Hi, the metro operator wants an enquiry robot for its station halls. Passengers ask it about fares, transfers and exits; it answers aloud and shows the route on a touchscreen at its chest, and they can hold a travel card to it. It has to be the metro's mascot in stationmaster's uniform: big white head with two horns, peaked cap, black visor face, red ears and cheeks, yellow jacket, black trousers, on a white pedestal. It greets people and points to the screen, and turns its face to whoever is speaking, up to 40° to either side within a second. It stays in one spot all day. We'll build about 12 a year.

Keep it under 1.45 m tall and 50 kg, so that it doesn't frighten children and two people can lift it. It must go through the 900 mm wide ticket gate in one piece. It runs on 220 V at about 60 W in normal use, plus a network lead, and staff need a stop for anything that moves. People will press the screen with 50 N, lean with 150 N on either hand or the screen, push an ear with 150 N and step on the pedestal with 700 N. Standing free, it must not tip when pushed at the top with a fifth of its own weight (IEC 60950-1). Where nobody watches it, the stations allow M10 drop-in anchors in the floor. The screen unit must fit a VESA 75 mount, so that they can swap it.

This is a middle-priced product: it has to look right, but it isn't a showpiece. We're a small fabrication shop for figures and displays. We have no room to lay up fibreglass, and steel moulds don't pay at this number.

The designer's answer:

**Keeping it on its feet**

The tipping rule fixes the base first. A push of one fifth of the weight at the top balances when the tipping line lies one fifth of the height from the axis, so the weight cancels out. The cap's top comes to about 1,308 mm, which asks for 262 mm. The pedestal is 622 mm across at its foot, and feet with 50 mm pads fit inside it on a radius of 284 mm. Four feet put the tipping line at 284 × cos 45° = 201 mm, or 15%. Six give 246 mm, or 19%. Eight give 262 mm, just 20%. I take eight. A wider pedestal would buy margin but keep toes further from the screen, whose lower edge already lies just inside the pedestal's front.

The 150 N push on an ear is harder. The ear is 975 mm up, so the push makes 146 N m. At my budget of 39 kg the robot resists 39 × 9.81 × 0.262 = 100 N m. To stand that push free, it would have to weigh 57 kg, and the limit is 50. So the robot is always bolted down, to anchors in the floor where it has them. Two hollow M20 × 1.5 spacers sit in the base plate, 40 mm each side of the axis. After levelling they are run down to the floor, and the M10 anchor bolts pass through them, so the plate is not pulled down between its feet. A 500 N shove from front or back at ear height then loads each bolt with (488 − 100) / 0.262 / 2 = 0.7 kN.

The base plate is 8 mm steel, 598 mm across and about 16.5 kg, laser-cut with slots for cooling air.

A hall without anchors gets a separate steel floor plate, because on its own feet the robot resists only 100 of the ear push's 146 N m. The plate is 680 mm across, 8 mm thick and about 22 kg, and the two bolts pass through the same spacers into M10 threads in it. The feet are screwed in by the plate's thickness, so the ear stays at its height. Robot and plate together resist (39 + 22) × 9.81 × 0.34 = 203 N m. A square edge underfoot would trip people, so the plate's rim is turned to a slope of 1 in 2 that ends 2 mm above the floor.

**Bones inside the trousers**

The skins could carry the loads themselves, but thin plastic under a lasting lean creeps. A single steel column would show in the gap between the mascot's legs. So two 30 × 30 × 2 mm steel tubes stand inside the legs at ±110 mm, joined by a crossbar at the hips and a 5 mm plate at the neck, all welded. The ear push bends each tube at its foot with 150 × 0.935 / 2 = 70 N m. With a section modulus of about 1,865 mm³ that is 38 MPa. With the head against its stop, the push also twists the frame, and puts up to 150 × 0.278 / 0.22 × 0.67 = 127 N m more on one tube. That makes 106 MPa, still low for S235.

I leave the arms fixed. Moving ones would need motors and joints at the height of children's faces, and the brief only asks for a greeting and a pointing gesture. A 25 × 2 mm steel tube runs from each upright into its sleeve. With 150 N across the raised fingertip, 367 mm from the upright along the arm, the rod's root sees 55 N m, or 71 MPa if it carries everything. The sleeve is also bonded to the jacket, so the jacket takes a share.

The screen hangs on its own 30 mm square post, bolted under the neck plate and ending in a 4 mm plate with the VESA 75 holes. Touch loads therefore bypass the jacket. The screen's centre is 714 mm up and its face leans back 28°, so that adults look down on it and children reach it.

**A neck with a hole through it**

Turning the whole figure would mean a bearing under everything and a moving cord on the floor. Turning only the head moves about 7.4 kg with an inertia near 0.23 kg m². Five leads have to reach the head, for camera, microphones, eyes and two speakers. A gearmotor on the neck's axis would block them, so the shaft is hollow, 30 mm outside and 20 mm inside, and the motor hangs beside it with a toothed belt. The leads are tied below and above the neck, and the roughly 260 mm between the ties take the twist.

Reaching 60°/s in 0.1 s needs 0.23 × 10.5 = 2.4 N m. A NEMA 17 stepper of 0.4 N m, run at half current, gives 0.2 × 20 (planetary gearbox) × 2 (belt, 20 to 40 teeth) × 0.75 = 6 N m at most, and I count on 4.2 N m continuously. At 60°/s the stepper turns at 400 rpm. The axis is vertical, so it needs no brake. An encoder follows a head that is pushed round, and the controller limits travel to ±45°. A peg meets rubber-sleeved posts at ±50°.

Two 6006 bearings sit 33 mm apart between centres. The ear push loads the upper one with 150 × 302 / 33 = 1.4 kN, against a static rating of about 8 kN.

**Clothes made without fibreglass**

Printing the large skins whole would be slow and costly at this size. I vacuum-form them in V0-grade ABS, 3 mm thick and 4 mm for the pedestal, which needs only one-sided moulds. Head, jacket and trousers each split at their widest plane, so nothing is undercut. Front and rear have the same shape before trimming, so three moulds serve six large halves. The trough between the horns widens by 3.5° for release. Strips behind the seams line the halves up; on jacket and trousers the seams are then filled and painted.

Smaller shapes such as sleeves, mittens, ears, cap, saddle and hatch are sintered PA12, which takes bosses and ribs without tooling. The visor is formed smoked acrylic, so that the LED eyes shine through. Flat and bent metal parts are laser-cut, and the neck's shaft, bearing housing, pulley and flange are turned. Under the pedestal's top lies 9 mm plywood against feet.

**Power, leads and hands**

Mains enters at the back of the pedestal through a fused inlet and a two-pole switch to a 12 V, 100 W supply on the base plate, and goes no higher. A plain plug holds by friction alone, and a child could pull out the live end, so the cord's plug locks itself in the inlet until its slider is drawn back. The 12 V lead climbs one leg and the network lead the other. Computer, control board and amplifier sit on an aluminium tray, 236 × 198 mm, that leaves through the 250 mm square opening in the jacket's back. The hatch over it carries an 80 mm fan and a latching stop button that cuts both motor and fan.

Assembly runs upward: base and mains parts, pedestal, frame lowered through it and bolted, then neck drive, jacket front, head frame and face, front of the head, screen, jacket rear, trousers and arms. The head's rear, ears and cap follow, and tray, hatch and pedestal door close it. Where there are no anchors, the floor plate is bolted on at the station, through the pedestal's doorway. For service the head lifts off with its shaft once its leads are unplugged, the tray's tie is cut, and belt and lock nut are undone through the hatch.

**Against the brief**

- Height under 1.45 m: met, about 1.31 m.
- Gate of 900 mm: met, about 760 mm across the arms.
- Mass under 50 kg: the budget is 39 kg, but the heavy base may bring it to about 45 kg. To be weighed. The separate plate for halls without anchors comes on top with about 22 kg, and two people carry it on its own. Together they weigh at least 61 kg, over the limit. The operator has yet to say whether the plate counts; if it does, over 11 kg must come off.
- Face 40° to either side in a second: met on paper from straight ahead, with ±45° of travel and 40/60 + 0.1 = 0.8 s. From one side to the other takes 1.4 s. Whether that too must fit in a second is a question for the operator; it would need 80 / 0.9 = 89°/s.
- A fifth of the weight at the top: on its own feet the robot has 20.0% with no margin, and the screen's overhang shifts the balance forward, so on paper it just misses. Wherever it has no floor anchors, it is therefore bolted to the floor plate. There the push asks for 1,308 / 5 = 262 mm and the plate's edge gives 340 mm, so 78 mm are left. A screen of some 3 kg, 251 mm ahead of the axis, takes 3 × 251 / 61 = 12 mm of them. Met on paper with the plate; to be tested on the first robot.
- 150 N on an ear: on its own feet the robot tips, so it is always bolted down, to the anchors or to the floor plate, which holds 203 N m against 146 N m. Frame and bearings then carry the push; the head's skin is to be tested.
- 150 N on a hand: the weak spot. I estimate that the jacket's rear reaches its lasting stress at about 155 N, so there is hardly any reserve, and the load isn't shown to hold. The rear, now 3 mm, must get thicker or be ribbed at the arms before release. To be tested. On its own feet, a level 150 N at that hand, 825 mm up, makes 124 N m and tips the robot, as it does at the screen's upper edge; on the floor plate, 203 N m stand against both.
- Screen: I estimate 2 mm of movement for a 50 N press at the display's far corner, and 145 MPa in the mounting plate for 150 N at the housing's corner. To be tested.
- 700 N on the pedestal: it cannot tip the robot, since the flat top ends inside the feet's line. Strength to be tested.
- VESA 75, 220 V, network: met, with four M4 threads at 75 × 75 mm, a 220 V supply and an RJ45 socket.
- Speech and travel card: six microphones, two speakers and a card reader are fitted. Hearing and locating a voice in a noisy hall, and reading cards through the bezel, are to be tested.
- All day: the life of the leads twisting in the neck isn't shown, and needs an endurance test.
- Stop: met, the button cuts both head and fan. How warm the tray gets while the fan stands still has to be measured before release.
- 60 W: the main 12 V loads without the motor add up to 4.03 A, or 48 W, which is about 57 W at the socket with 85% efficiency. The motor comes on top while it works, and its mean draw has to be added before release. To be tested.
- Price: not costed.

One smaller compromise remains. The head's skins thin to a feather edge where the ears' flats cut them, so those edges lie on the ear seats, under the ears' flanges.

The model shows the robot on its floor plate, and counts the plate in its mass. Over anchors the plate is left out, and the feet are screwed out 8 mm further.

design.py (build123d, millimetres) builds the pieces and their assembly, and ends with product, the parts list, where each made piece names the folder of its shop programs. Its other words: bodies: what moves as one, the first standing still; joins: how the copies of a body hold; joints: a tree, each at 0 in the pose drawn; couples: gears, screws, belts and cables; cables: drawn only; order: each copy with the way it comes from, and how far; show: about six seconds of the product at work; carries: the load of its use; yearly: how many are made in a year; spec: the ratings, loads, sizes and flows of such a product; drives: what moves each axis. Part 1 of 4:

FILE: design.py
"""Metro station guide robot: a mascot skin over a steel frame, with a chest screen and a head that turns."""

from functools import cache
from math import acos, asin, cos, degrees, hypot, pi, radians, sin, sqrt, tan

from build123d import *


# ---------------------------------------------------------------- sizes
# The robot faces -y; its own left is +x.
WALL = 3
BOND = 0.2  # glue line
PLAY = 1  # over the outside of a formed skin, whose wall strays by 0.5; where a half shell is bonded there it springs open, and its seam takes up the rest
SEAM = 0.5  # each half of a skin is trimmed so far short of the middle
STRIP_T, STRIP_W = 3, 50  # a strip backs each seam; on jacket and trousers the gap is filled, sanded and painted over after bonding
CLEAR = {2: 2.4, 3: 3.4, 4: 4.5, 5: 5.5, 6: 6.6, 8: 9}  # clearance holes
PILOT = {2.2: 1.7, 2.9: 2.3, 3.5: 2.8}  # for thread-forming screws in nylon
STANDOFF_D, STANDOFF_L = 4.2, 10
CLINCH_M4_D, SUNK_M4_D = 5.4, 8.96
DOWEL_GRIP = 0.02  # a dowel's hole is reamed so far under its size
ACCESS_D = 10  # an M5 cap screw's head passes one wall of a tube and bears on the other
TAP_DRILL = {4: 3.3, 5: 4.2, 6: 5, 8: 6.8, 10: 8.5}
POST_THREAD_L = 15
LEAD_TIE_W, LEAD_TIE_T, TIE_SLOT = 3.6, 1, (2.5, 6)  # cable ties on the small leads
BUNDLE_D = 10  # the five leads of the head, tied together

# Pedestal
PEDESTAL_FOOT_Z, PEDESTAL_TOP_Z = 16, 235
PEDESTAL_FOOT_R, PEDESTAL_TOP_R, PEDESTAL_EDGE_R = 311, 267, 10
PEDESTAL_WALL = 4  # it gets stepped on
PEDESTAL_H = PEDESTAL_TOP_Z - PEDESTAL_FOOT_Z
PEDESTAL_LEAN = (PEDESTAL_FOOT_R - PEDESTAL_TOP_R) / PEDESTAL_H
LEG_HOLE, LEG_HOLE_R = 86, 8  # under the soles
CORE_D, CORE_T = 514, 9
PORT_D, PORT_Z = 44, 80
DOOR_OPENING, DOOR_R, DOOR_Z, DOOR_GAP = (240, 158), 3, 125, 1.5  # at the back
DOOR_LAP, DOOR_LEDGE, DOOR_FRAME_T, DOOR_SCREW_PITCH = 12, 8, 7, (214, 130)
MAINS_X, SWITCH_X, NETWORK_X = 54, 0, -54

# Base and mains parts
# Left unattended, it is bolted to two M10 drop-in anchors in the station's floor; 500 N at the head then pulls 0.7 kN on each. A ratchet reaches both bolts through the door
BASE_D, BASE_T, BASE_Z, BASE_CHAMFER = 598, 8, 24, 0.5
BASE_TOP = BASE_Z + BASE_T
AIR_SLOT, AIR_SLOT_PITCH, AIR_SLOT_COUNT, AIR_ROWS_Y = (88, 10), 20, 10, (-200, -100)
FOOT_CIRCLE_R, FOOT_ANGLES, FOOT_PAD_D = 284, [22.5 + 45 * k for k in range(8)], 50
FLOOR_BOLTS, FLOOR_BOLT_D = [(-40, 0), (40, 0)], 11  # between the legs
FLOOR_SPACER_D, FLOOR_SPACER_PITCH, FLOOR_SPACER_L, FLOOR_SPACER_HEAD = 20, 1.5, 40, (24, 8)  # hollow; run down to the floor after levelling
FLOOR_PLATE_D, FLOOR_PLATE_T, FLOOR_PLATE_BEVEL, FLOOR_BOLT_L = 680, 8, (12, 6), 55  # the plate is carried separately, and takes the two bolts where there are no anchors; over anchors the feet are screwed out by its thickness
ANCHOR_R, ANCHOR_ANGLES = 262, range(135, 450, 45)
SUPPLY_SIZE, SUPPLY_AT, SUPPLY_HOLES, SUPPLY_EAR_T = (129, 97, 30), (0, 125), [(-71, 40), (71, -40)], 1.5
EARTH_AT = (66, 214)
PANEL_W, PANEL_H, PANEL_FOOT, PANEL_T, PANEL_Y = 160, 82, 70, 1.5, 270
PANEL_SCREWS = [(-28, 245), (28, 245)]
INLET_CUT, SWITCH_CUT, NETWORK_CUT_D = (28, 31), (22, 30), 24  # IEC 60320 C14 with fuse drawer; two-pole rocker; D-size RJ45
INLET_TABS, SWITCH_TABS, BOOT_L = [(7, 6), (-7, 0), (0, 10)], [(-5, 6), (5, 0), (-5, -9), (5, -9)], 8
INLET_SCREWS, NETWORK_SCREWS = [(-20, 0), (20, 0)], [(-9.5, 12), (9.5, -12)]

# Welded frame
TUBE, TUBE_WALL, TUBE_R = 30, 2, 3
UPRIGHT_X = 110
LEG_FLANGE, LEG_FLANGE_T, LEG_BOLT_PITCH = 80, 8, 58
LEG_DOWEL_D, LEG_DOWEL_Y, LEG_DOWEL_PLAY = 8, -29, 0.3
UPRIGHT_Z = BASE_TOP + LEG_FLANGE_T
PLATE_T = 5
HIP_PLATE, HIP_PLATE_Z = (170, 110), 457
FORMER_Z, FORMER_T, FORMER_SCREWS = HIP_PLATE_Z + PLATE_T, 8, [(-65, -40), (65, -40)]
NECK_PLATE_Z = 710
DECK = NECK_PLATE_Z + PLATE_T
NECK_PLATE = [(128, -50), (128, 50), (85, 112), (-85, 112), (-128, 50), (-128, -50), (-85, -122), (85, -122)]
ROD_D, RIGHT_ROD_END, LEFT_ROD_L, LEFT_ROD_Z = 25, 205, 135, 650  # the arm rods are tubes, and carry a lean on the hands
LEG_CABLE_D, LEG_TIE_Z = 6, 265
LEG_CABLE_Y = (TUBE + LEG_CABLE_D) / 2

# Electronics tray; heights from its lower edge. Every socket faces the hatch, and the unplugged tray comes out through it
TRAY_SIZE, TRAY_T, TRAY_Z, WELD_NUT_T = (236, 198), 3, 495, 4
TRAY_Y = TUBE / 2 + WELD_NUT_T + TRAY_T
WELD_NUT_FLATS, WELD_NUT_HOLE, WELD_NUT_PILOT_L = 10, 7, 0.7  # DIN 929 M5
TRAY_NOTCH, TRAY_NOTCH_AT = (110, 160), (15, TRAY_SIZE[1])  # it passes under the motor, and the leads of head and screen lie in it
SHELF_X, SHELF_TOP, SHELF_W, SHELF_L, SHELF_TIE = 4, 121, 15, 27, 17  # a tongue bent back under the neck; the head's leads are tied on it
TRAY_SCREWS, HATCH_SCREWS = ([(x, z) for x in (-UPRIGHT_X, UPRIGHT_X) for z in rows] for rows in ((60, 160), (13, 185)))
TRAY_PINS, TRAY_PIN_L = {8: (-UPRIGHT_X, 35), 6: (UPRIGHT_X, 35)}, 25  # by diameter; the tray hangs on them, one way round only
VESA = 75  # VESA MIS-D 75, four M4
COMPUTER_SIZE, COMPUTER_AT, COMPUTER_GAP = (126, 112, 42), (-48, 68), 1  # it stands on edge before the tray
COMPUTER_PORT_Z, TRAY_WINDOW = 18, (34, 118)
COMPUTER_PORTS = {"camera": ("USB", 47, -6), "microphones": ("USB", 47, 6), "touch": ("USB", 28, -6), "reader": ("USB", 28, 6), "video": ("HDMI", 6, 0),
                  "control": ("USB", -16, -6), "audio": ("Audio", -16, 6), "network": ("Network", -35, 0), "power": ("Power", -51, 0)}  # plug, along, across
# Nose and moulding, as width, height, length or as diameter, length: USB A, HDMI A, RJ45, 5.5 mm barrel, 3.5 mm jack
PLUGS = {"USB": ((12, 4.5, 12), (16, 8, 38)), "HDMI": ((14, 4.5, 9), (21, 11, 40)), "Network": ((11.7, 8, 14), (15, 14, 30)), "Power": ((5.5, 9.5), (10, 32)), "Audio": ((3.5, 14), (7, 25))}
PLUG_GRIP = 0.04
CRADLE_W, CRADLE_FOOT, CRADLE_H, CRADLE_T, CRADLE_SCREWS = 92, 103, 24, 2, [(14, -30), (14, 30)]
CONTROL_SIZE, CONTROL_AT, CONTROL_PITCH = (130, 110), (32, 59), (120, 100)
AMPLIFIER_SIZE, AMPLIFIER_AT, AMPLIFIER_PITCH = (54, 46), (-72, 165), (46, 38)
PCB_T = 1.6
CONTROL_PLUGS = {"supply": (-45, -46), "computer": (-24, -46), "screen": (-5, -46), "amplifier": (14, -46), "fan": (33, -46),
                 "eyes": (-44, 48), "sensor": (-28, 48), "motor": (-8, 46), "stop": (10, 48), "encoder": (18, 34), "usb": (43, 40)}

# Neck drive
NECK_RANGE, NECK_STOP = 45, 50
BEARING_BORE, BEARING_D, BEARING_W = 30, 55, 13  # 6006-2RS
SLIP = 0.06  # play of pulley and flange on the shaft
NIP = 0.3  # the outer rings stand so far out of the housing, and the cap clamps them
SPACER_L, LIP_T, LIP_D = 20, 3, 49
OUTER_SPACER, INNER_SPACER = (54.8, 50), (37, 30.2)
HOUSING_L = LIP_T + 2 * BEARING_W + SPACER_L - NIP
BEARING_Z = DECK - HOUSING_L - NIP
HOUSING_D, HOUSING_FLANGE_D, HOUSING_FLANGE_T, SPIGOT_D = 74, 96, 8, 64
HOUSING_SCREW_R, CAP_SCREW_R, CAP_T = 42.5, 32.5, 3
SHAFT_BORE, SHAFT_HEAD_D, SHAFT_HEAD_T, SHAFT_THREAD_L, SHAFT_RELIEF = 20, 36, 9, 10.5, (27.7, 3)
LOCK_NUT_T, NUT_SPACER_L = 9, 8  # KMK 6; it stands below the cap's screws, where a hook spanner swings free
NUT_SPACER_Z = BEARING_Z - NUT_SPACER_L
SHAFT_Z = NUT_SPACER_Z - LOCK_NUT_T - 2
BUSH_D, BUSH_BORE, BUSH_L, BUSH_FLANGE = SHAFT_BORE + 0.1, 17, 10, (26, 3)  # nut and bearings pass over its flange
BELT_PITCH, BELT_W, BELT_T, BELT_Z = 5, 9, 1.7, 728  # HTD 320-5M-9
PULLEY_TEETH, PINION_TEETH, PITCH_LINE = 40, 20, 0.57
PULLEY_R, PINION_R = (round(n * BELT_PITCH / 2 / pi - PITCH_LINE, 2) for n in (PULLEY_TEETH, PINION_TEETH))
GROOVE_W, GROOVE_DEPTH, GROOVE_TIP_R = 3.2, 2.2, 0.48  # HTD 5M; the tips clear the roots of the belt's teeth
PULLEY_Z, PULLEY_HUB_D, PULLEY_HUB_L, PULLEY_W, PULLEY_BOSS_D, PULLEY_BOSS_L, PULLEY_SCREW_R = DECK - LIP_T, 37, 14, 12, 56, 4, 24
FLANGE_Z = PULLEY_Z + PULLEY_HUB_L + PULLEY_W + PULLEY_BOSS_L
KEY_W, KEY_H, KEY_L, KEY_DEPTH, KEY_Z = 6, 4, 20, 2.5, PULLEY_Z + 15  # DIN 6885-3, a low key for the hollow shaft
KEY_SEAT = Plane((BEARING_BORE / 2 - KEY_DEPTH, 0, KEY_Z - SHAFT_Z), x_dir=(0, 0, 1), z_dir=(1, 0, 0))
KEY_SEAT_W, KEYWAY_W, KEYWAY_R = KEY_W - 0.03, KEY_W + 0.04, BEARING_BORE / 2 - KEY_DEPTH + KEY_H + 0.2  # tight (P9) in the shaft, sliding in the pulley
FLANGE_D, FLANGE_T, HEAD_BOLT_R = 130, 10, 50
FLANGE_TOP = FLANGE_Z + FLANGE_T
HEAD_DOWEL_D, HEAD_DOWEL_AT = 6, (-36, 0)
SHAFT_L = FLANGE_Z + SHAFT_HEAD_T - SHAFT_Z
MOTOR_Y, MOTOR_SCREW_R, MOTOR_PLATE, MOTOR_PLATE_T = 83.5, 14, (88, 46), 4  # NEMA 17 with a 36 mm planetary gearbox
GEARBOX_L, STATOR_L, ENCODER_L = 35, 42, 18
MOTOR_SOCKETS_Z, MOTOR_SOCKETS_W = (-70, -86), (16, 11)  # windings, encoder
MOTOR_SLOTS = [(x, y) for x in (-34, 34) for y in (-12, 12)]
PEG_D, PEG_R = 10, 56  # the head of an M6 cap screw
STOP_POST_D, BUFFER_D, BUFFER_L = 12, 16, FLANGE_Z - DECK - 1
SENSOR_AT = (53, 26)
MAGNET_D, MAGNET_T = 6, 3
BUFFER_ANGLE = NECK_STOP + degrees(acos(1 - ((PEG_D + BUFFER_D) / 2 / PEG_R) ** 2 / 2))
BUFFERS = [(side * PEG_R * sin(radians(BUFFER_ANGLE)), -PEG_R * cos(radians(BUFFER_ANGLE))) for side in (-1, 1)]
COLLAR_BORE_R, COLLAR_POST_R = 111, 119

# Trousers and jacket
WAIST_Z = 478
SOLE = PEDESTAL_TOP_Z - WAIST_Z
HEM_A, HEM_B, HEM, JACKET_TOP = 228, 183, -20, 312
WAISTBAND_H = 32
SOLE_H, SOLE_SIZE, SOLE_X = 5, (70, 86), 112.5  # the bead round each leg; half width and half depth
LINER_H = 25
TROUSER_STRIP, JACKET_STRIP = (SOLE + SOLE_H + LINER_H + 2, HEM - 4), (FORMER_Z + FORMER_T + 2 - WAIST_Z, JACKET_TOP - 21)
HIP_DEPTH, HIP_CENTRE, CROTCH_R = 128, -10, 20
LEG_ROWS = [(-258, 112, 62, 78), (-190, 114, 77, 94), (-130, 117, 88, 105), (-40, 118, 94, 114)]  # z, x, half width, half depth
JACKET_ROWS = [(-40, HEM_A, HEM_B), (-10, HEM_A, HEM_B), (20, HEM_A, HEM_B), (60, 226, 181), (100, 222, 178), (135, 215, 173), (170, 205, 166), (200, 195, 159),
               (230, 182, 151), (255, 168, 144), (275, 155, 139), (295, 142, 134), (312, 133, 131), (328, 128, 128)]  # z, half width, half depth
BUCKLE_SIZE, BUCKLE_Z, BUCKLE_T = (76, 72), -7, 11
TIE, TIE_FRONT = [(-44, 330), (-20, 274), (-27, 242), (27, 242), (20, 274), (44, 330)], 159
HATCH_OPENING, HATCH_R, HATCH_Z, HATCH_LAP, HATCH_SEAT_Y = (250, 250), 20, 137, 10, 112
FAN_AT, FAN_Y, FAN_PITCH, STOP_AT, STOP_Y = (-35, 92), 156, 71.5, (55, 150), 174
HATCH_POST_L = HATCH_SEAT_Y - TRAY_Y
FAN_T, GUARD_T = 25, 1.6
FIN_AT, FIN_Y, FIN_SIZE, FIN_BAR = (30, 80), 124, (7, 24), 4  # the leads of fan and stop button are tied on its edge

# Arms
ARM_ROOT, ARM_RISE, ARM_L, CUFF_R = (-150, 0, 178), 30, 238, 57
ARM_ROWS = [(-30, 98), (30, 86), (90, 75), (160, 66), (ARM_L, CUFF_R)]  # along, radius
ELBOW_PATH = [(110, 0, 186), (190, -5, 176), (239, -45, 158), (247, -105, 139), (221, -160, 132)]
ELBOW_RADII = [84, 80, 76, 73, 70, 66, 62, 59, CUFF_R]
WRIST_R, WRIST_L, CUFF_BEAD_R = 53, 12, 3
MITTEN_PROFILE = [(WRIST_R, 0), (51, 26), (46, 55), (35, 81), (19, 96), (0, 100)]
BOARD_SIZE, BOARD_T, ROD_HOLE_D = (112, 58), 6, ROD_D + 4

# Chest screen; places on its face, from the middle
SCREEN_AT, SCREEN_TILT = (33, -251, 714), 62
SCREEN_SIZE, SCREEN_T, SCREEN_R, SCREEN_SEAM = (362, 212), 34, 6, 12
SCREEN_RIM_W, SCREEN_RIM_H = 4, 1
SCREEN_LIP_T, SCREEN_LIP_H, SCREEN_LIP_PLAY = 1, 2, (1.4, 1)  # the play takes up the scatter of two long prints
WINDOW_SIZE, WINDOW_X = (274, 156), -21
PAD_SIZE, PAD_AT = (44, 64), (145, -9)
DISPLAY_SIZE, GASKET_T = (292, 178, 7), 5
GASKET_GAP = 0.68 * GASKET_T  # foam is squeezed by 32%
GASKET_Z = -WALL - DISPLAY_SIZE[2] - GASKET_GAP
RIB_Y, RIB_TOP, BRACE_Y, BRACE_T = 56, -14, VESA / 2 + 5, 5
SCREEN_SCREWS, SCREEN_BOSS = [(x, y) for x in (-170, 0, 170) for y in (-97, 97)], 22
DRIVER_AT, DRIVER_SCREWS, READER_SCREWS = (65, 0), [(-17, -46), (17, 46)], [(0, -26), (0, 26)]
READER_AT, DRIVER_SEAT, READER_SEAT = (PAD_AT[0] + 4, PAD_AT[1]), -26, -7
DRIVER_PORTS = {"video": ("HDMI", -16), "touch": ("USB", 6), "power": ("Power", 22)}
POST_MOUTH = 55  # the post's rear end is sawn at this slant, so that moulded plugs pass straight in
POST_MOUTH_L = TUBE * tan(radians(POST_MOUTH))
POST_Z, POST_END_Y, POST_SCREWS_Y, POST_HOLE, POST_HOLE_R, VESA_PLATE, VESA_T = NECK_PLATE_Z - TUBE / 2, -54, (-66, -86, -110), 40, 14, 90, 4

# Head
HEAD_Z, HEAD_BOTTOM = 985, -192
NECK_R = 130  # the skin ends in a short, upright rim
HEAD_PROFILE = [(40, -216), (80, -206), (125, -192), (179, -168), (226, -128), (255, -72), (264, -10), (254, 62), (230, 134), (198, 194), (163, 245), (129, 287), (97, 321)]  # radius, z
NOTCH = [(0, 208), (37, 211), (67, 220), (89, 237), (105, 260), (121, 285), (143, 325)]  # half of the trough between the horns
NOTCH_DRAFT, HORN_R = 3.5, 7
VISOR = [(0, 123), (30, 127), (63, 143), (98, 158), (134, 162), (169, 149), (197, 121), (212, 74), (218, 12), (215, -33), (197, -63), (162, -75), (119, -77), (77, -83), (38, -101), (0, -109)]
VISOR_PROUD, VISOR_GAP, VISOR_FLANGE = 1.5, 0.7, (230, -105, -123, 176)  # flange: half width, y of its rear edge, lowest and highest z
VISOR_DRAFT, VISOR_EDGE_R = 2, 4.5
CAMERA_Z, CAMERA_HOLE_D, CAMERA_DEPTH, CAMERA_PITCH = 157, 12, 25, 28
CHEEK_Z, CHEEK_ANGLE = -146, 46
CHEEK_PROFILE = [(0, 4.5), (30, 2.7), (48, -1), (54, -4.5), (56, -11)]
EAR_X, EAR_Z, EAR_R, EAR_RIM, EAR_H = 256, -10, 65, 7, 22
EAR_SCREW_R, EAR_SPIGOT_R, EAR_SPIGOT_L, EAR_PLAY, EAR_SEAT = 35, 42, 9, 0.25, (150, 128)
SPEAKER_SIDE, SPEAKER_PITCH, SPEAKER_Z, SPEAKER_L, SPEAKER_PILOT_L = 52, 42, 9.5, 28, 8
# 61 holes open 50% of the cone's area; the 18.5 cm3 behind them resonate at 4.4 kHz or more, so that nothing below 6 kHz is lost
GRILLE_R, GRILLE_T, GRILLE_HOLE_D, GRILLE_PITCH, GRILLE_RINGS = 22.5, 2.5, 3.8, 5, 4
SADDLE_TOP, SADDLE_R, SADDLE_INSET, SADDLE_W, SADDLE_EDGE_R = 227, 165, 6, 210, 8
CAP_R, CAP_BAND_TOP, CROWN_R, CROWN_Y, CROWN_Z, CROWN_TILT = 95, 271, 108, -4, 305, 10
PEAK_Z, PEAK_DROP, PEAK_SIZE, PEAK_Y = 248, 0.36, (94, 106), -60
PEAK_FLANKS = (86, 176)  # half width and reach; the peak's sides end in a land on the saddle
STRAP_T, STRAP_ARC, STRAP_HOLLOW, BADGE_Z = 3, 150, 11, 295
CAP_SCREW_ANGLES, CAP_SCREW_Z, SADDLE_SCREWS_Y, MIC_R, MIC_CABLE_Y = (65, 115), 256, (-48, 25), 30, -13
MIC_SEAL, MIC_PORT_D = (16, 6), 5
SADDLE_HOLE_D, GROMMET_D, LENS_HOLE_D = 15, 15, 16
HEAD_STRIP_W, LUG_Y = 72, 22
LOWER_STRIP, LOWER_LUGS, UPPER_STRIP, UPPER_LUGS = (-160, -76), (-105,), (60, 262), (100, 225)  # below and above the ear
LOWER_STRIP_R = 183  # its lower end is cut back to this radius, and ends in a land
BRIM_LUG_Z, BRIM_LUG_ANGLES = -181, (60, 120)

# Inside the head
CUP_R, CUP_T, CUP_BRIM_R, CUP_BRIM_H, CUP_BRIM_T, CUP_THROAT = 108, 6, 168, 30, 6, 10
BOLT_SLEEVE, HEAD_WASHER_T = (12, 6.4), 1.6  # steel sleeves take the head bolts' preload past the nylon
FRAME_T, FRAME_Y, FRAME_TOP, FRAME_W = 2.5, 54, 197, 104  # bends have an inside radius of one thickness
FRAME_FOOT = FLANGE_TOP + CUP_T - HEAD_Z
FRAME_FEET, FRAME_ROOF = (92, 28), (70, 116)  # width along the bend, and reach
FRAME_FLANGE = [(-FRAME_FEET[0] / 2, FRAME_FOOT), (-FRAME_FEET[0] / 2, FRAME_FOOT + 20), (10, -110), (30, FRAME_TOP)]  # its free edge: y, z
FRAME_WINDOWS, FRAME_WINDOW_D = (10, 70), 40
FRAME_TIE_Z, FRAME_GROMMET_AT = -105, (29, -62)
FACE_FLOAT_D = 5.5  # the posts float in these holes: the lens is centred in its window from behind, after the mask is on
FACE_Y, FACE_T, POST_D = -176, 2, 10
FACE_POST_L = FRAME_Y - FRAME_T - FACE_Y
FACE_POSTS = [(x, z) for x in (-36, 36) for z in (-35, 115)]
EYE_SIZE, EYE_PITCH, EYES_AT = (88, 72), (78, 62), [(-88, 35), (88, 35)]
BRACKET_SCREWS, CAMERA_CABLE_Z = [(-8, 134), (8, 134)], 150
POST_TIES = {"eyes": (2, 60), "camera": (1, 70), "microphones": (3, 160)}  # which post, and how far behind the face plate
EYE_PLUGS, EYE_CABLE_Z = [(-24, -29), (24, -29)], -12

UP = (Align.CENTER, Align.CENTER, Align.MIN)
DOWN = (Align.CENTER, Align.CENTER, Align.MAX)


# ---------------------------------------------------------------- places
def corners(width, height, at=(0, 0)):
    return [(at[0] + i * width / 2, at[1] + j * height / 2) for i in (-1, 1) for j in (-1, 1)]


def circle(r, angles=(45, 135, 225, 315)):
    return [(r * cos(radians(a)), r * sin(radians(a))) for a in angles]


def shifted(points, by):
    return [(x + by[0], y + by[1]) for x, y in points]


def inset_points(points, inset, steps=24, **spline):
    """Points on the curve that runs inset to the left of the spline through points."""
    curve = Edge.make_spline([Vector(*p) for p in points], **spline)
    spots = [(curve @ (k / steps), curve % (k / steps)) for k in range(steps + 1)]
    return [(p.X - inset * t.Y, p.Y + inset * t.X) for p, t in spots]


def on_head(angle, z):
    """The place on the head's skin at this height, angle degrees round from +x; its Z points out, its Y up."""
    curve = Edge.make_spline([Vector(*p) for p in HEAD_PROFILE])
    low, high = 0, 1
    for _ in range(30):
        mid = (low + high) / 2
        low, high = (mid, high) if (curve @ mid).Y < z else (low, mid)
    spot, way = curve @ low, curve % low
    return Rot(0, 0, angle) * Plane((spot.X, 0, z), x_dir=(0, 1, 0), z_dir=(way.Y, 0, -way.X)).location


def on_seam(z, y, side=1):
    """The place on the head's skin at this height, y behind the seam; side 1 is at +x."""
    return on_head(90 - side * (90 - degrees(asin(y / on_head(0, z).position.X))), z)


def on_pedestal(x, z):
    """The place on the pedestal's back, in its own coordinates, z above the floor; its Z points out."""
    r = PEDESTAL_FOOT_R - (z - PEDESTAL_FOOT_Z) * PEDESTAL_LEAN
    y = sqrt(r**2 - x**2)
    return Plane((x, y, z - PEDESTAL_FOOT_Z), x_dir=(-y, x, 0), z_dir=(x, y, r * PEDESTAL_LEAN)).location


def on_elbow(t):
    """The plane across the left arm, t of the way from shoulder to cuff."""
    path = Edge.make_spline([Vector(p) for p in ELBOW_PATH])
    way = path % t
    return Plane(path @ t, x_dir=way.cross(way.cross(Vector(0, 0, 1))), z_dir=way)


TORSO, HEAD = Pos(0, 0, WAIST_Z), Pos(0, 0, HEAD_Z)
FRONT, BACK, UNDER = Rot(90, 0, 0), Rot(90, 0, 0) * Rot(0, 180, 0), Rot(180, 0, 0)  # Z toward the viewer, away from him, down
SCREEN = Location(SCREEN_AT, (SCREEN_TILT, 0, 0))
VESA_AT = (-SCREEN_AT[0], (POST_Z - SCREEN_AT[2] + (SCREEN_T + VESA_T) * cos(radians(SCREEN_TILT))) / sin(radians(SCREEN_TILT)))
VESA_PLACE = SCREEN * Pos(*VESA_AT, -SCREEN_T - VESA_T)
POST_L = POST_END_Y - VESA_PLACE.position.Y
RIGHT_ARM = Plane(ARM_ROOT, x_dir=(0, 1, 0), z_dir=(-cos(radians(ARM_RISE)), 0, sin(radians(ARM_RISE))))
LEFT_ROD = Pos(UPRIGHT_X + TUBE / 2, 0, LEFT_ROD_Z - WAIST_Z) * Rot(0, 90, 0)
RIGHT_ROD_START = (ARM_ROOT[0] + UPRIGHT_X + TUBE / 2) / cos(radians(ARM_RISE))
RIGHT_BOARD = RIGHT_ARM.location * Pos(0, -73, 118) * Rot(90, 0, 0) * Rot(0, 0, 90)
LEFT_BOARD = Pos(218, -22, 242) * Rot(0, 0, -18) * Rot(0, 24, 0)
CAMERA = on_head(-90, CAMERA_Z)
TRAY = Pos(0, TRAY_Y, TRAY_Z) * FRONT  # Z = 0 is its rear face
PANEL = Pos(0, PANEL_Y, PORT_Z) * BACK
FACE = HEAD * Pos(0, FACE_Y, 0) * FRONT
EAR = Pos(EAR_X, 0, EAR_Z) * Rot(0, 0, 90) * FRONT
EAR_PLACES = [HEAD * Rot(0, 0, a) * EAR for a in (0, 180)]
EAR_SCREWS = [(0, -EAR_SCREW_R), (0, EAR_SCREW_R)]
CAP_SCREWS = [Rot(0, 0, a) * Pos(CAP_R, 0, CAP_SCREW_Z) * Rot(0, 90, 0) for a in CAP_SCREW_ANGLES]
MICROPHONES = Pos(0, CROWN_Y, CROWN_Z - WALL) * Rot(-CROWN_TILT, 0, 0) * Pos(0, 0, -GASKET_GAP - PCB_T)  # parallel to the crown
MIC_SPOTS, MIC_SCREWS = circle(MIC_R, range(0, 360, 60)), circle(MIC_R, (30, 150, 270))
BRIM_LUGS = [on_head(a, BRIM_LUG_Z) for a in BRIM_LUG_ANGLES]
LUGS = [on_seam(z, LUG_Y, side) for side in (1, -1) for z in LOWER_LUGS + UPPER_LUGS] + BRIM_LUGS
DOOR_SCREWS = [on_pedestal(x, z) for x, z in corners(*DOOR_SCREW_PITCH, (0, DOOR_Z))]
DOOR_PLANE = Plane.XZ.shift_origin((0, 0, DOOR_Z - PEDESTAL_FOOT_Z))
COMPUTER_SOCKETS = {name: Pos(along, COMPUTER_SIZE[1] / 2, COMPUTER_PORT_Z + across) * Rot(-90, 0, 0) for name, (_, along, across) in COMPUTER_PORTS.items()}
DRIVER_SOCKETS = {name: Pos(-21, y, PCB_T + 3.5) * Rot(0, -90, 0) * Rot(0, 0, 90) for name, (_, y) in DRIVER_PORTS.items()}
CRADLE_NUTS = shifted(CRADLE_SCREWS, COMPUTER_AT)
LEG_DOWELS = [(x, LEG_DOWEL_Y) for x in (-UPRIGHT_X, UPRIGHT_X)]
CAP_RING, PULLEY_RING = circle(CAP_SCREW_R, range(0, 360, 90)), circle(PULLEY_SCREW_R, range(0, 360, 90))
SOCKET_SCREWS = shifted(INLET_SCREWS, (-MAINS_X, 0)) + shifted(NETWORK_SCREWS, (-NETWORK_X, 0))
LEG_BOLTS = [p for x in (-UPRIGHT_X, UPRIGHT_X) for p in corners(LEG_BOLT_PITCH, LEG_BOLT_PITCH, (x, 0))]
TRAY_STANDOFFS = corners(*CONTROL_PITCH, CONTROL_AT) + corners(*AMPLIFIER_PITCH, AMPLIFIER_AT)
EYE_STANDOFFS = [p for at in EYES_AT for p in corners(*EYE_PITCH, at)]


# ---------------------------------------------------------------- the skin as solids; inset gives the surface so far inside it
@cache
def pedestal_form(inset=0, below=0):
    r = PEDESTAL_FOOT_R - inset * hypot(1, PEDESTAL_LEAN)
    with BuildPart() as form:
        with Locations((0, 0, -below)):
            Cone(r + below * PEDESTAL_LEAN, r - (PEDESTAL_H - inset) * PEDESTAL_LEAN, PEDESTAL_H - inset + below, align=UP)
        fillet(form.edges().sort_by(Axis.Z)[-1], max(PEDESTAL_EDGE_R - inset, 1))
    return form.part


@cache
def trousers_form(inset=0):
    ball = Solid.make_sphere(1, Plane((0, 0, 0), x_dir=(0, 0, 1), z_dir=(1, 0, 0)))
    hips = ball.transform_geometry(Matrix([[HEM_A - inset, 0, 0, 0], [0, HEM_B - inset, 0, 0], [0, 0, HIP_DEPTH - inset, HIP_CENTRE], [0, 0, 0, 1]]))
    band_a, band_b = (r + BOND + WALL - inset for r in (HEM_A, HEM_B))
    band_z = -WAISTBAND_H + inset * tan(radians(22.5))
    with BuildPart() as form:
        for z, x, a, b in LEG_ROWS:
            with BuildSketch(Plane.XY.offset(z)), Locations((x, 0)):
                Ellipse(a - inset, b - inset)
        loft()
        mirror(about=Plane.YZ)
        add(hips)
        creases = [e for e in form.edges() if -170 < e.bounding_box().min.Z and e.bounding_box().max.Z < LEG_ROWS[-1][0] and e.bounding_box().size.Y > 20]
        fillet(creases, CROTCH_R + inset)
        # the belt is a raised band, and takes the jacket's hem
        for z, less in ((band_z - 18, 18), (band_z, 0), (20, 0)):
            with BuildSketch(Plane.XY.offset(z)):
                Ellipse(band_a - less, band_b - less)
        loft(ruled=True)
        fillet(form.edges().filter_by(lambda e: abs(e.center().Z - band_z) < 0.01 and e.length > 100), 7 - inset)
        split(bisect_by=Plane.XY.offset(19), keep=Keep.BOTTOM)
    return form.part


@cache
def jacket_form(inset=0):
    with BuildPart() as form:
        for k, (z, a, b) in enumerate(JACKET_ROWS):
            below, above = JACKET_ROWS[max(k - 1, 0)], JACKET_ROWS[min(k + 1, len(JACKET_ROWS) - 1)]
            less_a, less_b = (inset * hypot(1, (above[i] - below[i]) / (above[0] - below[0])) for i in (1, 2))
            with BuildSketch(Plane.XY.offset(z)):
                Ellipse(a - less_a, b - less_b)
        loft()
    return form.part


@cache
def right_arm_form(inset=0):
    with BuildPart() as form:
        for along, r in ARM_ROWS:
            with BuildSketch(RIGHT_ARM.offset(along)):
                Circle(r - inset)
        loft()
    return form.part


@cache
def left_arm_form(inset=0):
    with BuildPart() as form:
        for k, r in enumerate(ELBOW_RADII):
            with BuildSketch(on_elbow(k / (len(ELBOW_RADII) - 1))):
                Circle(r - inset)
        loft()
    return form.part


@cache
def egg_form(inset=0):
    """The head before the trough is cut between its horns."""
    profile = inset_points(HEAD_PROFILE, inset)
    with BuildPart() as form:
        with BuildSketch(Plane.YZ):
            with BuildLine():
                Spline(profile)
                Polyline(profile[-1], (0, profile[-1][1]), (0, profile[0][1]), profile[0])
            make_face()
        revolve(axis=Axis.Z)
    return form.part


@cache
def trough_form(inset=0):
    """The trough in the front half; it widens away from the seam by its draft."""
    section = [(-x, z) for x, z in NOTCH[:0:-1]] + NOTCH
    with BuildPart() as form:
        for forward in (-20, 280):
            profile = inset_points(section, -inset - forward * tan(radians(NOTCH_DRAFT)), 30)
            with BuildSketch(Plane.XZ.offset(forward)):
                with BuildLine():
                    Spline(profile)
                    Polyline(profile[-1], (profile[-1][0], 400), (profile[0][0], 400), profile[0])
                make_face()
        loft(ruled=True)
    return form.part


@cache
def head_form(inset=0):
    """The front half of the head; the rear half is the same, turned round."""
    with BuildPart() as form:
        add(egg_form(inset))
        with Locations((0, 0, HEAD_BOTTOM + 20)):
            Cylinder(NECK_R - inset, 50, rotation=(0, 0, 90), align=DOWN)
        split(bisect_by=Plane.XZ.offset(-10))
        add(trough_form(inset), mode=Mode.SUBTRACT)
        floor = form.faces().sort_by_distance((0, -60, NOTCH[0][1]))[0]
        fillet([e for e in floor.edges() if e.center().Y < 0], HORN_R - inset)
        split(bisect_by=Plane.XZ)
    return form.part


@cache
def visor_outline(grow=0, forward=0, draft=0):
    """The visor as seen from the front. With draft, the section of a wall that has that outline where it crosses the skin."""
    outline = VISOR + [(-x, z) for x, z in VISOR[-2:0:-1]]
    points = []
    for (x, z), (x1, z1) in zip(*(inset_points(outline, g, 60, periodic=True)[:-1] for g in (grow, grow + 1))):
        more = (sqrt(on_head(0, z).position.X ** 2 - x**2) - forward) * tan(radians(draft))
        points.append((x + more * (x1 - x), z + more * (z1 - z)))
    with BuildSketch(Plane.XZ.offset(forward)) as sketch:
        with BuildLine():
            Spline(points, periodic=True)
        make_face()
    return sketch.sketch


@cache
def visor_form(inset=0):
    """The visor's face rises through the window from a flange that lies behind the skin."""
    with BuildPart() as form:
        add(egg_form(inset - VISOR_PROUD))
        loft([visor_outline(-inset, forward, VISOR_DRAFT) for forward in (60, 280)], ruled=True, mode=Mode.INTERSECT)
        fillet(form.faces().sort_by(Axis.Y)[0].edges(), VISOR_EDGE_R - inset)
        add(egg_form(WALL + BOND + inset))
    return form.part


@cache
def saddle_room(lower=0):
    """All that lies above the saddle."""
    with BuildPart() as room:
        for forward in (0, 280):
            with BuildSketch(Plane.XZ.offset(forward)), Locations((0, SADDLE_TOP + SADDLE_R - forward * tan(radians(NOTCH_DRAFT)))):
                Circle(SADDLE_R + lower)
        loft(ruled=True)
        mirror(about=Plane.XZ)
    return room.part


@cache
def cap_form(inset=0):
    """Band and crown."""
    top = Plane((Pos(0, CROWN_Y, CROWN_Z - inset) * Rot(-CROWN_TILT, 0, 0)))
    with BuildPart() as form:
        for plane, r in ((Plane.XY.offset(NOTCH[0][1]), CAP_R), (Plane.XY.offset(CAP_BAND_TOP), CAP_R), (top, CROWN_R)):
            with BuildSketch(plane):
                Circle(r - inset)
        loft(ruled=True)
        if not inset:
            fillet(form.faces().sort_by(Axis.Z)[-1].edges(), 2.5)
    return form.part


# ---------------------------------------------------------------- pedestal
def make_pedestal():
    with BuildPart() as part:
        add(pedestal_form())
        add(pedestal_form(PEDESTAL_WALL, 1), mode=Mode.SUBTRACT)
        with BuildSketch(Plane.XY.offset(PEDESTAL_H)), Locations((-UPRIGHT_X, 0), (UPRIGHT_X, 0)):
            RectangleRounded(LEG_HOLE, LEG_HOLE, LEG_HOLE_R)
        extrude(amount=-2 * PEDESTAL_WALL, mode=Mode.SUBTRACT)
        # opening to the mains bay
        with BuildSketch(DOOR_PLANE):
            RectangleRounded(*DOOR_OPENING, DOOR_R)
        extrude(amount=-PEDESTAL_FOOT_R, mode=Mode.SUBTRACT)
    return part.part


def make_pedestal_door():
    """Lies flush. The mains plug passes through it"""
    with BuildPart() as part:
        with BuildSketch(DOOR_PLANE):
            Rectangle(*(size - 2 * DOOR_GAP for size in DOOR_OPENING))
            with Locations([(x, PORT_Z - DOOR_Z) for x in (MAINS_X, SWITCH_X, NETWORK_X)]):
                Circle(PORT_D / 2, mode=Mode.SUBTRACT)
        extrude(amount=-PEDESTAL_FOOT_R)
        add(pedestal_form(), mode=Mode.INTERSECT)
        add(pedestal_form(PEDESTAL_WALL, 1), mode=Mode.SUBTRACT)
        with Locations(DOOR_SCREWS):
            Cylinder(CLEAR[4] / 2, 12, mode=Mode.SUBTRACT)
    return part.part


def make_door_frame():
    """Bonded inside the pedestal; it stiffens the opening and is the door's ledge"""
    with BuildPart() as part:
        with BuildSketch(DOOR_PLANE):
            RectangleRounded(*(size + 2 * DOOR_LAP for size in DOOR_OPENING), DOOR_LAP)
            RectangleRounded(*(size - 2 * DOOR_LEDGE for size in DOOR_OPENING), 45, mode=Mode.SUBTRACT)
        extrude(amount=-PEDESTAL_FOOT_R)
        add(pedestal_form(PEDESTAL_WALL + DOOR_FRAME_T, 1), mode=Mode.SUBTRACT)
        with Locations(DOOR_SCREWS):
            Cylinder(6, PEDESTAL_WALL + 11, align=DOWN)
            Cylinder(2.5, PEDESTAL_WALL + 11, align=DOWN, mode=Mode.SUBTRACT)
        add(pedestal_form(PEDESTAL_WALL + 0.05), mode=Mode.INTERSECT)
    return part.part


def make_pedestal_core():
    """Stiffens the top against a foot or a bag"""
    with BuildPart() as part:
        with BuildSketch():
            Circle(CORE_D / 2)
            with Locations((-UPRIGHT_X, 0), (UPRIGHT_X, 0)):
                RectangleRounded(LEG_HOLE, LEG_HOLE, LEG_HOLE_R, mode=Mode.SUBTRACT)
        extrude(amount=CORE_T)
    return part.part


def make_anchor_block():
    """Bonded inside the pedestal; a screw from below draws it onto the base plate"""
    wall = pedestal_form(PEDESTAL_WALL + BOND).translate((-ANCHOR_R, 0, PEDESTAL_FOOT_Z - BASE_TOP))
    with BuildPart() as part:
        with BuildSketch(Plane.XZ):
            Polygon((-11, 0), (50, 0), (50, 46), (26, 46), (8, 18), (-11, 18), align=None)
        extrude(amount=16, both=True)
        add(wall, mode=Mode.INTERSECT)
        Cylinder(3.5, 13, align=UP, mode=Mode.SUBTRACT)
    return part.part


# ---------------------------------------------------------------- trousers and jacket
def make_trousers():
    """The front half; the rear half is the same piece."""
    with BuildPart() as part:
        add(trousers_form())
        add(trousers_form(WALL), mode=Mode.SUBTRACT)
        with Locations((0, -SEAM, 0)):
            Box(600, 300, -SOLE - SOLE_H - BOND, align=(Align.CENTER, Align.MAX, Align.MAX), mode=Mode.INTERSECT)
    return part.part


def strip(form, x, span, width=STRIP_W):
    """What lies behind a skin's seam between two values of x and two heights."""
    with BuildPart() as part:
        with Locations((x[0], 0, span[0])):
            Box(x[1] - x[0], width, span[1] - span[0], align=(Align.MIN, Align.CENTER, Align.MIN))
        add(form(WALL + BOND), mode=Mode.INTERSECT)
        add(form(WALL + BOND + STRIP_T), mode=Mode.SUBTRACT)
    return part.part


def make_trouser_strip():
    """Backs a leg's outer seam"""
    return strip(trousers_form, (UPRIGHT_X, 2 * HEM_A), TROUSER_STRIP)


def make_inseam_strip():
    """Backs the arch between the legs"""
    return strip(trousers_form, (-UPRIGHT_X, UPRIGHT_X), TROUSER_STRIP)


def make_leg_liner():
    """The bead round the leg's foot, bonded to the pedestal. The leg's rim is bonded round its collar"""
    collar = strip(trousers_form, (0, 2 * HEM_A), (SOLE + 1, SOLE + SOLE_H + LINER_H), 2 * HEM_B)
    with BuildPart() as part:
        with BuildSketch(Plane.XY.offset(SOLE)), Locations((SOLE_X, 0)):
            Ellipse(*SOLE_SIZE)
        extrude(amount=SOLE_H)
        fillet(part.edges().sort_by(Axis.Z)[-1], SOLE_H - 1)
        with BuildSketch(Plane.XY.offset(SOLE)), Locations((UPRIGHT_X, 0)):
            RectangleRounded(LEG_HOLE, LEG_HOLE, LEG_HOLE_R)
        extrude(amount=SOLE_H, mode=Mode.SUBTRACT)
        add(collar)
    return part.part


def make_buckle():
    front = HEM_B + WALL + BUCKLE_T
    with BuildPart() as part:
        with BuildSketch(Plane.XZ.offset(front)), Locations((0, BUCKLE_Z)):
            RectangleRounded(*BUCKLE_SIZE, 14)
        extrude(amount=-2 * BUCKLE_T)
        fillet(part.faces().sort_by(Axis.Y)[0].edges(), 5)
        with BuildSketch(Plane.XY.offset(BOND)):
            Ellipse(HEM_A + WALL + 2 * BOND, HEM_B + WALL + 2 * BOND)
        extrude(amount=-BUCKLE_SIZE[1], mode=Mode.SUBTRACT)
        add(jacket_form(-2 * BOND), mode=Mode.SUBTRACT)
    return part.part


@cache
def jacket_half(side):
    """side -1 is the front. The arm rods pass between the halves."""
    with BuildPart() as part:
        add(jacket_form())
        add(jacket_form(WALL), mode=Mode.SUBTRACT)
        with Locations((0, side * (150 + SEAM), HEM)):
            Box(600, 300, JACKET_TOP - HEM, align=UP, mode=Mode.INTERSECT)
        with Locations(RIGHT_ARM.location, LEFT_ROD):
            Cylinder(ROD_HOLE_D / 2, 150, align=UP, mode=Mode.SUBTRACT)
    return part.part


def make_jacket_front():
    with BuildPart() as part:
        add(jacket_half(-1))
        with BuildSketch(Plane.XZ), Locations((0, POST_Z - WAIST_Z)):
            RectangleRounded(POST_HOLE, POST_HOLE, POST_HOLE_R)
        extrude(amount=HEM_B + 10, mode=Mode.SUBTRACT)
    return part.part


def make_jacket_rear():
    with BuildPart() as part:
        add(jacket_half(1))
        with BuildSketch(Plane.XZ), Locations((0, HATCH_Z)):
            RectangleRounded(*HATCH_OPENING, HATCH_R)
        extrude(amount=-HEM_B - 10, mode=Mode.SUBTRACT)
    return part.part


def jacket_strip(x, rod):
    """Backs a side seam from former to collar; it is threaded on the arm rod"""
    with BuildPart() as part:
        add(strip(jacket_form, x, JACKET_STRIP))
        with Locations(rod):
            Cylinder(ROD_HOLE_D / 2, 150, align=UP, mode=Mode.SUBTRACT)
    return part.part


def make_right_jacket_strip():
    return jacket_strip((-2 * HEM_A, 0), RIGHT_ARM.location)


def make_left_jacket_strip():
    return jacket_strip((0, 2 * HEM_A), LEFT_ROD)


def make_tie():
    """The knot reaches up under the chin."""
    with BuildPart() as part:
        with BuildSketch(Plane.XZ.offset(TIE_FRONT)) as knot:
            Polygon(*TIE, align=None)
            fillet(knot.vertices(), 6)
        extrude(amount=-40)
        fillet(part.faces().sort_by(Axis.Y)[0].edges(), 4)
        add(egg_form(-3).moved(Pos(0, 0, HEAD_Z - WAIST_Z)), mode=Mode.SUBTRACT)
        with Locations((0, 0, JACKET_TOP)):
            Cylinder(NECK_R + 3, 30, align=UP, mode=Mode.SUBTRACT)
        add(jacket_form(-BOND / 2), mode=Mode.SUBTRACT)
    return part.part


def make_hatch():
    """Service cover over tray and neck drive, with the stop button and a duct from the fan to its vents"""
    screws = [(x, z + TRAY_Z - WAIST_Z) for x, z in HATCH_SCREWS]
    fan_screws = corners(FAN_PITCH, FAN_PITCH, FAN_AT)
    with BuildPart() as bosses:
        with BuildSketch(Plane.XZ.offset(-HATCH_SEAT_Y)), Locations(screws):
            Circle(9)
        with BuildSketch(Plane.XZ.offset(-FAN_Y)), Locations(FAN_AT):
            RectangleRounded(82, 82, 5)
            Circle(38, mode=Mode.SUBTRACT)
        with BuildSketch(Plane.XZ.offset(-FIN_Y)), Locations(FIN_AT):
            Rectangle(*FIN_SIZE)
        extrude(amount=-70)
        with Locations((FIN_AT[0], FIN_Y + FIN_BAR, FIN_AT[1])):
            Box(FIN_SIZE[0], *TIE_SLOT, align=(Align.CENTER, Align.MIN, Align.CENTER), mode=Mode.SUBTRACT)
        add(jacket_form(-PLAY - WALL / 2), mode=Mode.INTERSECT)
    with BuildPart() as part:
        with BuildSketch(Plane.XZ), Locations((0, HATCH_Z)):
            RectangleRounded(*(size + 2 * HATCH_LAP for size in HATCH_OPENING), HATCH_R + HATCH_LAP)
        extrude(amount=-HEM_B - 10)
        add(jacket_form(-PLAY - WALL), mode=Mode.INTERSECT)
        add(jacket_form(-PLAY), mode=Mode.SUBTRACT)
        add(bosses.part)
        with BuildSketch(Plane.XZ.offset(-HATCH_SEAT_Y)), Locations(screws):
            Circle(CLEAR[5] / 2)
        with BuildSketch(Plane.XZ.offset(-HATCH_SEAT_Y - 5)), Locations(screws):
            Circle(6)
        with BuildSketch(Plane.XZ.offset(-FAN_Y)), Locations(FAN_AT):
            with GridLocations(1, 8, 1, 7):
                SlotOverall(70, 4)
        extrude(amount=-60, mode=Mode.SUBTRACT)
        with Locations([Pos(x, FAN_Y, z) * FRONT for x, z in fan_screws]):
            Cylinder(PILOT[3.5] / 2, 9, align=DOWN, mode=Mode.SUBTRACT)
        # flat seat with a 22 mm panel hole for the stop button
        with Locations(Pos(STOP_AT[0], STOP_Y, STOP_AT[1]) * BACK):
            Cylinder(24, 18, align=DOWN)
            Cylinder(11.2, 18, align=DOWN, mode=Mode.SUBTRACT)
            with Locations((0, 0, -4)):
                Cylinder(20, 20, align=DOWN, mode=Mode.SUBTRACT)
    return part.part


# ---------------------------------------------------------------- arms
def sleeve(form, cuff, inside):
    """A hollow sleeve whose root lies on the jacket, with a socket for the mitten and with inside standing in it."""
    with BuildPart() as fittings:
        with Locations(cuff):
            Cylinder(CUFF_R + 15, WRIST_L + WALL, align=DOWN)
        add(inside)
        add(form(WALL / 2), mode=Mode.INTERSECT)
    with BuildPart() as part:
        add(form())
        add(form(WALL), mode=Mode.SUBTRACT)
        add(fittings.part)
        with Locations(cuff):
            Cylinder(WRIST_R + BOND, 2 * WRIST_L, mode=Mode.SUBTRACT)
            Cylinder(WRIST_R - WALL, 2 * (WRIST_L + WALL + 1), mode=Mode.SUBTRACT)
        add(jacket_form(-BOND), mode=Mode.SUBTRACT)
    return part.part


def make_right_sleeve():
    with BuildPart() as ribs:  # they sit on the arm rod
        for along in (115, RIGHT_ROD_END - 15):
            with BuildSketch(RIGHT_ARM.offset(along)):
                Circle(90)
                with PolarLocations(35, 4):
                    Circle(17, mode=Mode.SUBTRACT)
                Circle(ROD_D / 2 + BOND, mode=Mode.SUBTRACT)
        extrude(amount=5)
    return sleeve(right_arm_form, RIGHT_ARM.offset(ARM_L).location, ribs.part)


def make_left_sleeve():
    with BuildPart() as socket:  # for the arm rod
        with Locations(LEFT_ROD):
            with Locations((0, 0, 90)):
                Cylinder(ROD_D / 2 + 5, 120, align=UP)
            Cylinder(ROD_D / 2 + BOND, LEFT_ROD_L + 2, align=UP, mode=Mode.SUBTRACT)
    return sleeve(left_arm_form, on_elbow(1).location, socket.part)

def make_mitten():
    with BuildPart() as part:
        for inset, mode in ((0, Mode.ADD), (WALL, Mode.SUBTRACT)):
            profile = inset_points(MITTEN_PROFILE, inset, 12, tangents=[Vector(0, 1), Vector(-1, 0)])
            tip = (0, profile[-1][1])
            with BuildSketch(Plane.XZ):
                with BuildLine():
                    Spline(*profile[:-1], tip, tangents=[(0, 1), (-1, 0)])
                    Polyline(tip, (0, -WRIST_L), (WRIST_R - inset, -WRIST_L), profile[0])
                make_face()
            revolve(axis=Axis.Z, mode=mode)
        with Locations((0, 0, CUFF_BEAD_R + BOND)):  # rolled edge at the cuff
            Torus(CUFF_R - CUFF_BEAD_R, CUFF_BEAD_R)
    return part.part


def shoulder_board(form, place):
    """A strap on the sleeve, with two raised bars and a star."""
    with BuildPart() as rank:
        with BuildSketch(Plane(place)):
            with Locations((28, 0), (14, 0)):
                SlotOverall(42, 7, rotation=90)
            with Locations((-18, 0)):
                Polygon(*[circle(8 if k % 2 else 19, [36 * k])[0] for k in range(10)], align=None)
        extrude(amount=35, both=True)
        add(form(-BOARD_T - 1.5), mode=Mode.INTERSECT)
    with BuildPart() as part:
        with BuildSketch(Plane(place)):
            SlotOverall(*BOARD_SIZE)
        extrude(amount=35, both=True)
        add(form(-BOARD_T), mode=Mode.INTERSECT)
        add(rank.part)
        add(form(-BOND), mode=Mode.SUBTRACT)
    return part.part


def make_right_shoulder_board():
    return shoulder_board(right_arm_form, RIGHT_BOARD)


def make_left_shoulder_board():
    return shoulder_board(left_arm_form, LEFT_BOARD)


# ---------------------------------------------------------------- head
@cache
def head_half():
    """Flats at the sides take the ears; their edges lie on the ear seats, under the ears' flanges."""
    with BuildPart() as part:
        add(head_form())
        add(head_form(WALL), mode=Mode.SUBTRACT)
        with Locations((0, -150 - SEAM, HEAD_BOTTOM)):
            Box(2 * EAR_X, 300, 600, align=UP, mode=Mode.INTERSECT)
    return part.part


def make_head_front():
    with BuildPart() as part:
        add(head_half())
        extrude(visor_outline(VISOR_GAP), 300, dir=(0, -1, 0), mode=Mode.SUBTRACT)
        with Locations(CAMERA):
            Cylinder(CAMERA_HOLE_D / 2, 20, mode=Mode.SUBTRACT)
        with Locations([(0, y, FRAME_TOP) for y in (SADDLE_SCREWS_Y[0], MIC_CABLE_Y)]):
            Cylinder(SADDLE_HOLE_D / 2, 30, align=UP, mode=Mode.SUBTRACT)
    return part.part


def make_head_rear():
    with BuildPart() as part:
        add(head_half(), rotation=(0, 0, 180))
        with Locations(LUGS):
            Cone(CLEAR[4] / 2 - 0.01, CLEAR[4] / 2 + 0.01, 12, mode=Mode.SUBTRACT)  # for the lug screws
        with Locations((0, SADDLE_SCREWS_Y[1], FRAME_TOP)):
            Cylinder(SADDLE_HOLE_D / 2, 30, align=UP, mode=Mode.SUBTRACT)
    return part.part


def make_visor():
    half, rear, low, high = VISOR_FLANGE
    with BuildPart() as part:
        add(visor_form())
        add(visor_form(WALL), mode=Mode.SUBTRACT)
        with Locations((0, rear, low)):
            Box(2 * half, 300, high - low, align=(Align.CENTER, Align.MAX, Align.MIN), mode=Mode.INTERSECT)
        with Locations(CAMERA):
            Cylinder(LENS_HOLE_D / 2, 24, mode=Mode.SUBTRACT)
    return part.part


def make_camera_window():
    with BuildPart() as part:
        Cylinder(CAMERA_HOLE_D / 2 - 0.1, WALL, align=UP)
    return part.part


def make_cheek():
    skin = egg_form(-BOND / 2).moved(on_head(-90, CHEEK_Z).inverse())
    with BuildPart() as part:
        with BuildSketch(Plane.XZ):
            with BuildLine():
                Spline(CHEEK_PROFILE, tangents=[(1, 0), (0, -1)])
                Polyline(CHEEK_PROFILE[-1], (0, CHEEK_PROFILE[-1][1]), CHEEK_PROFILE[0])
            make_face()
        revolve(axis=Axis.Z)
        add(skin, mode=Mode.SUBTRACT)
    return part.part


def make_ear():
    """A domed grille with a speaker close behind it; its spigot sits in the ear seat."""
    dome = ((EAR_R - 3) ** 2 + (EAR_H - EAR_RIM - 3) ** 2) / (2 * (EAR_H - EAR_RIM - 3))
    under_grille = (GRILLE_R, EAR_H - dome + sqrt((dome - GRILLE_T) ** 2 - GRILLE_R**2))
    with BuildPart() as part:
        with BuildSketch(Plane.XZ):
            with BuildLine():
                RadiusArc((0, EAR_H), (EAR_R - 3, EAR_RIM + 3), dome)
                RadiusArc((EAR_R - 3, EAR_RIM + 3), (EAR_R, EAR_RIM - 2), 5.5)
                Polyline((EAR_R, EAR_RIM - 2), (EAR_R, BOND), (EAR_SPIGOT_R, BOND), (EAR_SPIGOT_R, 1 - EAR_SPIGOT_L), (EAR_SPIGOT_R - 1, -EAR_SPIGOT_L), (GRILLE_R, -EAR_SPIGOT_L), under_grille)
                RadiusArc((0, EAR_H - GRILLE_T), under_grille, dome - GRILLE_T)
                Line((0, EAR_H - GRILLE_T), (0, EAR_H))
            make_face()
        revolve(axis=Axis.Z)
        # speaker seat, sound holes and screws
        with BuildSketch(Plane.XY.offset(SPEAKER_Z)):
            RectangleRounded(SPEAKER_SIDE + 1, SPEAKER_SIDE + 1, 5)
        extrude(amount=-SPEAKER_Z - EAR_SPIGOT_L, mode=Mode.SUBTRACT)
        holes([(0, 0)] + [p for k in range(1, GRILLE_RINGS + 1) for p in circle(k * GRILLE_PITCH, range(0, 360, 60 // k))], GRILLE_HOLE_D)
        holes(corners(SPEAKER_PITCH, SPEAKER_PITCH), PILOT[2.9], SPEAKER_Z, SPEAKER_PILOT_L)
        with Locations([(x, y, 10) for x, y in EAR_SCREWS]):
            Cylinder(4.2, EAR_H, align=UP, mode=Mode.SUBTRACT)
            Cylinder(CLEAR[4] / 2, 10 + EAR_SPIGOT_L, align=DOWN, mode=Mode.SUBTRACT)
    return part.part


def make_ear_seat():
    """Bonded in the front half, across the seam. It pilots the ear, so that a hand on the ear loads the skin and not the head frame"""
    with BuildPart() as part:
        with BuildSketch(Plane(EAR)):
            RectangleRounded(*EAR_SEAT, 30)
        extrude(amount=-30)
        add(egg_form(WALL + STRIP_T), mode=Mode.SUBTRACT)
        with Locations(EAR):
            Cylinder(EAR_SPIGOT_R + 4, EAR_SPIGOT_L + WALL, align=DOWN)
            with Locations(EAR_SCREWS):
                Cylinder(6, EAR_SPIGOT_L + 9, align=DOWN)
        add(egg_form(WALL + 0.05), mode=Mode.INTERSECT)
        with Locations(EAR):
            Cylinder(EAR_SPIGOT_R + EAR_PLAY, EAR_SPIGOT_L, align=DOWN, mode=Mode.SUBTRACT)
            Cylinder(GRILLE_R + 3, 30, align=DOWN, mode=Mode.SUBTRACT)  # the speaker's cup passes
            with Locations(EAR_SCREWS):
                Cylinder(2.5, 30, align=DOWN, mode=Mode.SUBTRACT)
    return part.part


def make_saddle():
    """The red pad in the trough. It carries the cap and the microphones, and its two feet reach through the skin to the head frame."""
    with BuildPart() as hollow:
        Box(150, 500, 600)
        add(egg_form(SADDLE_INSET + WALL), mode=Mode.INTERSECT)
        add(saddle_room(WALL), mode=Mode.SUBTRACT)
    with BuildPart() as upstand:
        with Locations((0, 0, NOTCH[0][1])):
            Cylinder(CAP_R - WALL - 0.4, CAP_SCREW_Z + 8 - NOTCH[0][1], align=UP)
            Cylinder(CAP_R - 2 * WALL - 0.4, 80, align=UP, mode=Mode.SUBTRACT)
            with PolarLocations(CAP_R - 11, 2, CAP_SCREW_ANGLES[0], CAP_SCREW_ANGLES[1] - CAP_SCREW_ANGLES[0], endpoint=True):
                Box(12, 10, CAP_SCREW_Z + 8 - NOTCH[0][1], align=UP)
        add(saddle_room(WALL / 2), mode=Mode.INTERSECT)
    with BuildPart() as posts:  # for the microphones
        with Locations([(p.X, p.Y, SADDLE_TOP - WALL) for p in ((MICROPHONES * Pos(x, y, -4)).position for x, y in MIC_SCREWS)]):
            Cone(5.5, 4, CROWN_Z - SADDLE_TOP + WALL, align=UP)
        split(bisect_by=Plane(MICROPHONES), keep=Keep.BOTTOM)
        with Locations(MICROPHONES), Locations(MIC_SCREWS):
            Cylinder(PILOT[2.9] / 2, 10, align=DOWN, mode=Mode.SUBTRACT)
    with BuildPart() as part:
        add(trough_form(-0.5))
        split(bisect_by=Plane.XZ)
        mirror(about=Plane.XZ)
        add(egg_form(SADDLE_INSET), mode=Mode.INTERSECT)
        add(saddle_room(), mode=Mode.SUBTRACT)
        Box(SADDLE_W, 500, 600, mode=Mode.INTERSECT)
        fillet([e for e in part.edges() if abs((e @ 0.5).Y) > CROWN_R and saddle_room().distance_to(e @ 0.5) < 0.01], SADDLE_EDGE_R)
        add(hollow.part, mode=Mode.SUBTRACT)
        add(upstand.part)
        with Locations([(0, y, FRAME_TOP) for y in SADDLE_SCREWS_Y]):
            Cylinder(7, SADDLE_TOP + 2 - FRAME_TOP, align=UP)
            Cylinder(CLEAR[4] / 2, 40, align=UP, mode=Mode.SUBTRACT)
            with Locations((0, 0, 10)):
                Cylinder(4.2, 40, align=UP, mode=Mode.SUBTRACT)
        with Locations((0, MIC_CABLE_Y, FRAME_TOP)):
            Cylinder(SADDLE_HOLE_D / 2, 40, align=UP, mode=Mode.SUBTRACT)
        add(posts.part)
        with Locations(CAP_SCREWS):
            Cylinder(PILOT[3.5] / 2, 15, align=DOWN, mode=Mode.SUBTRACT)
    return part.part
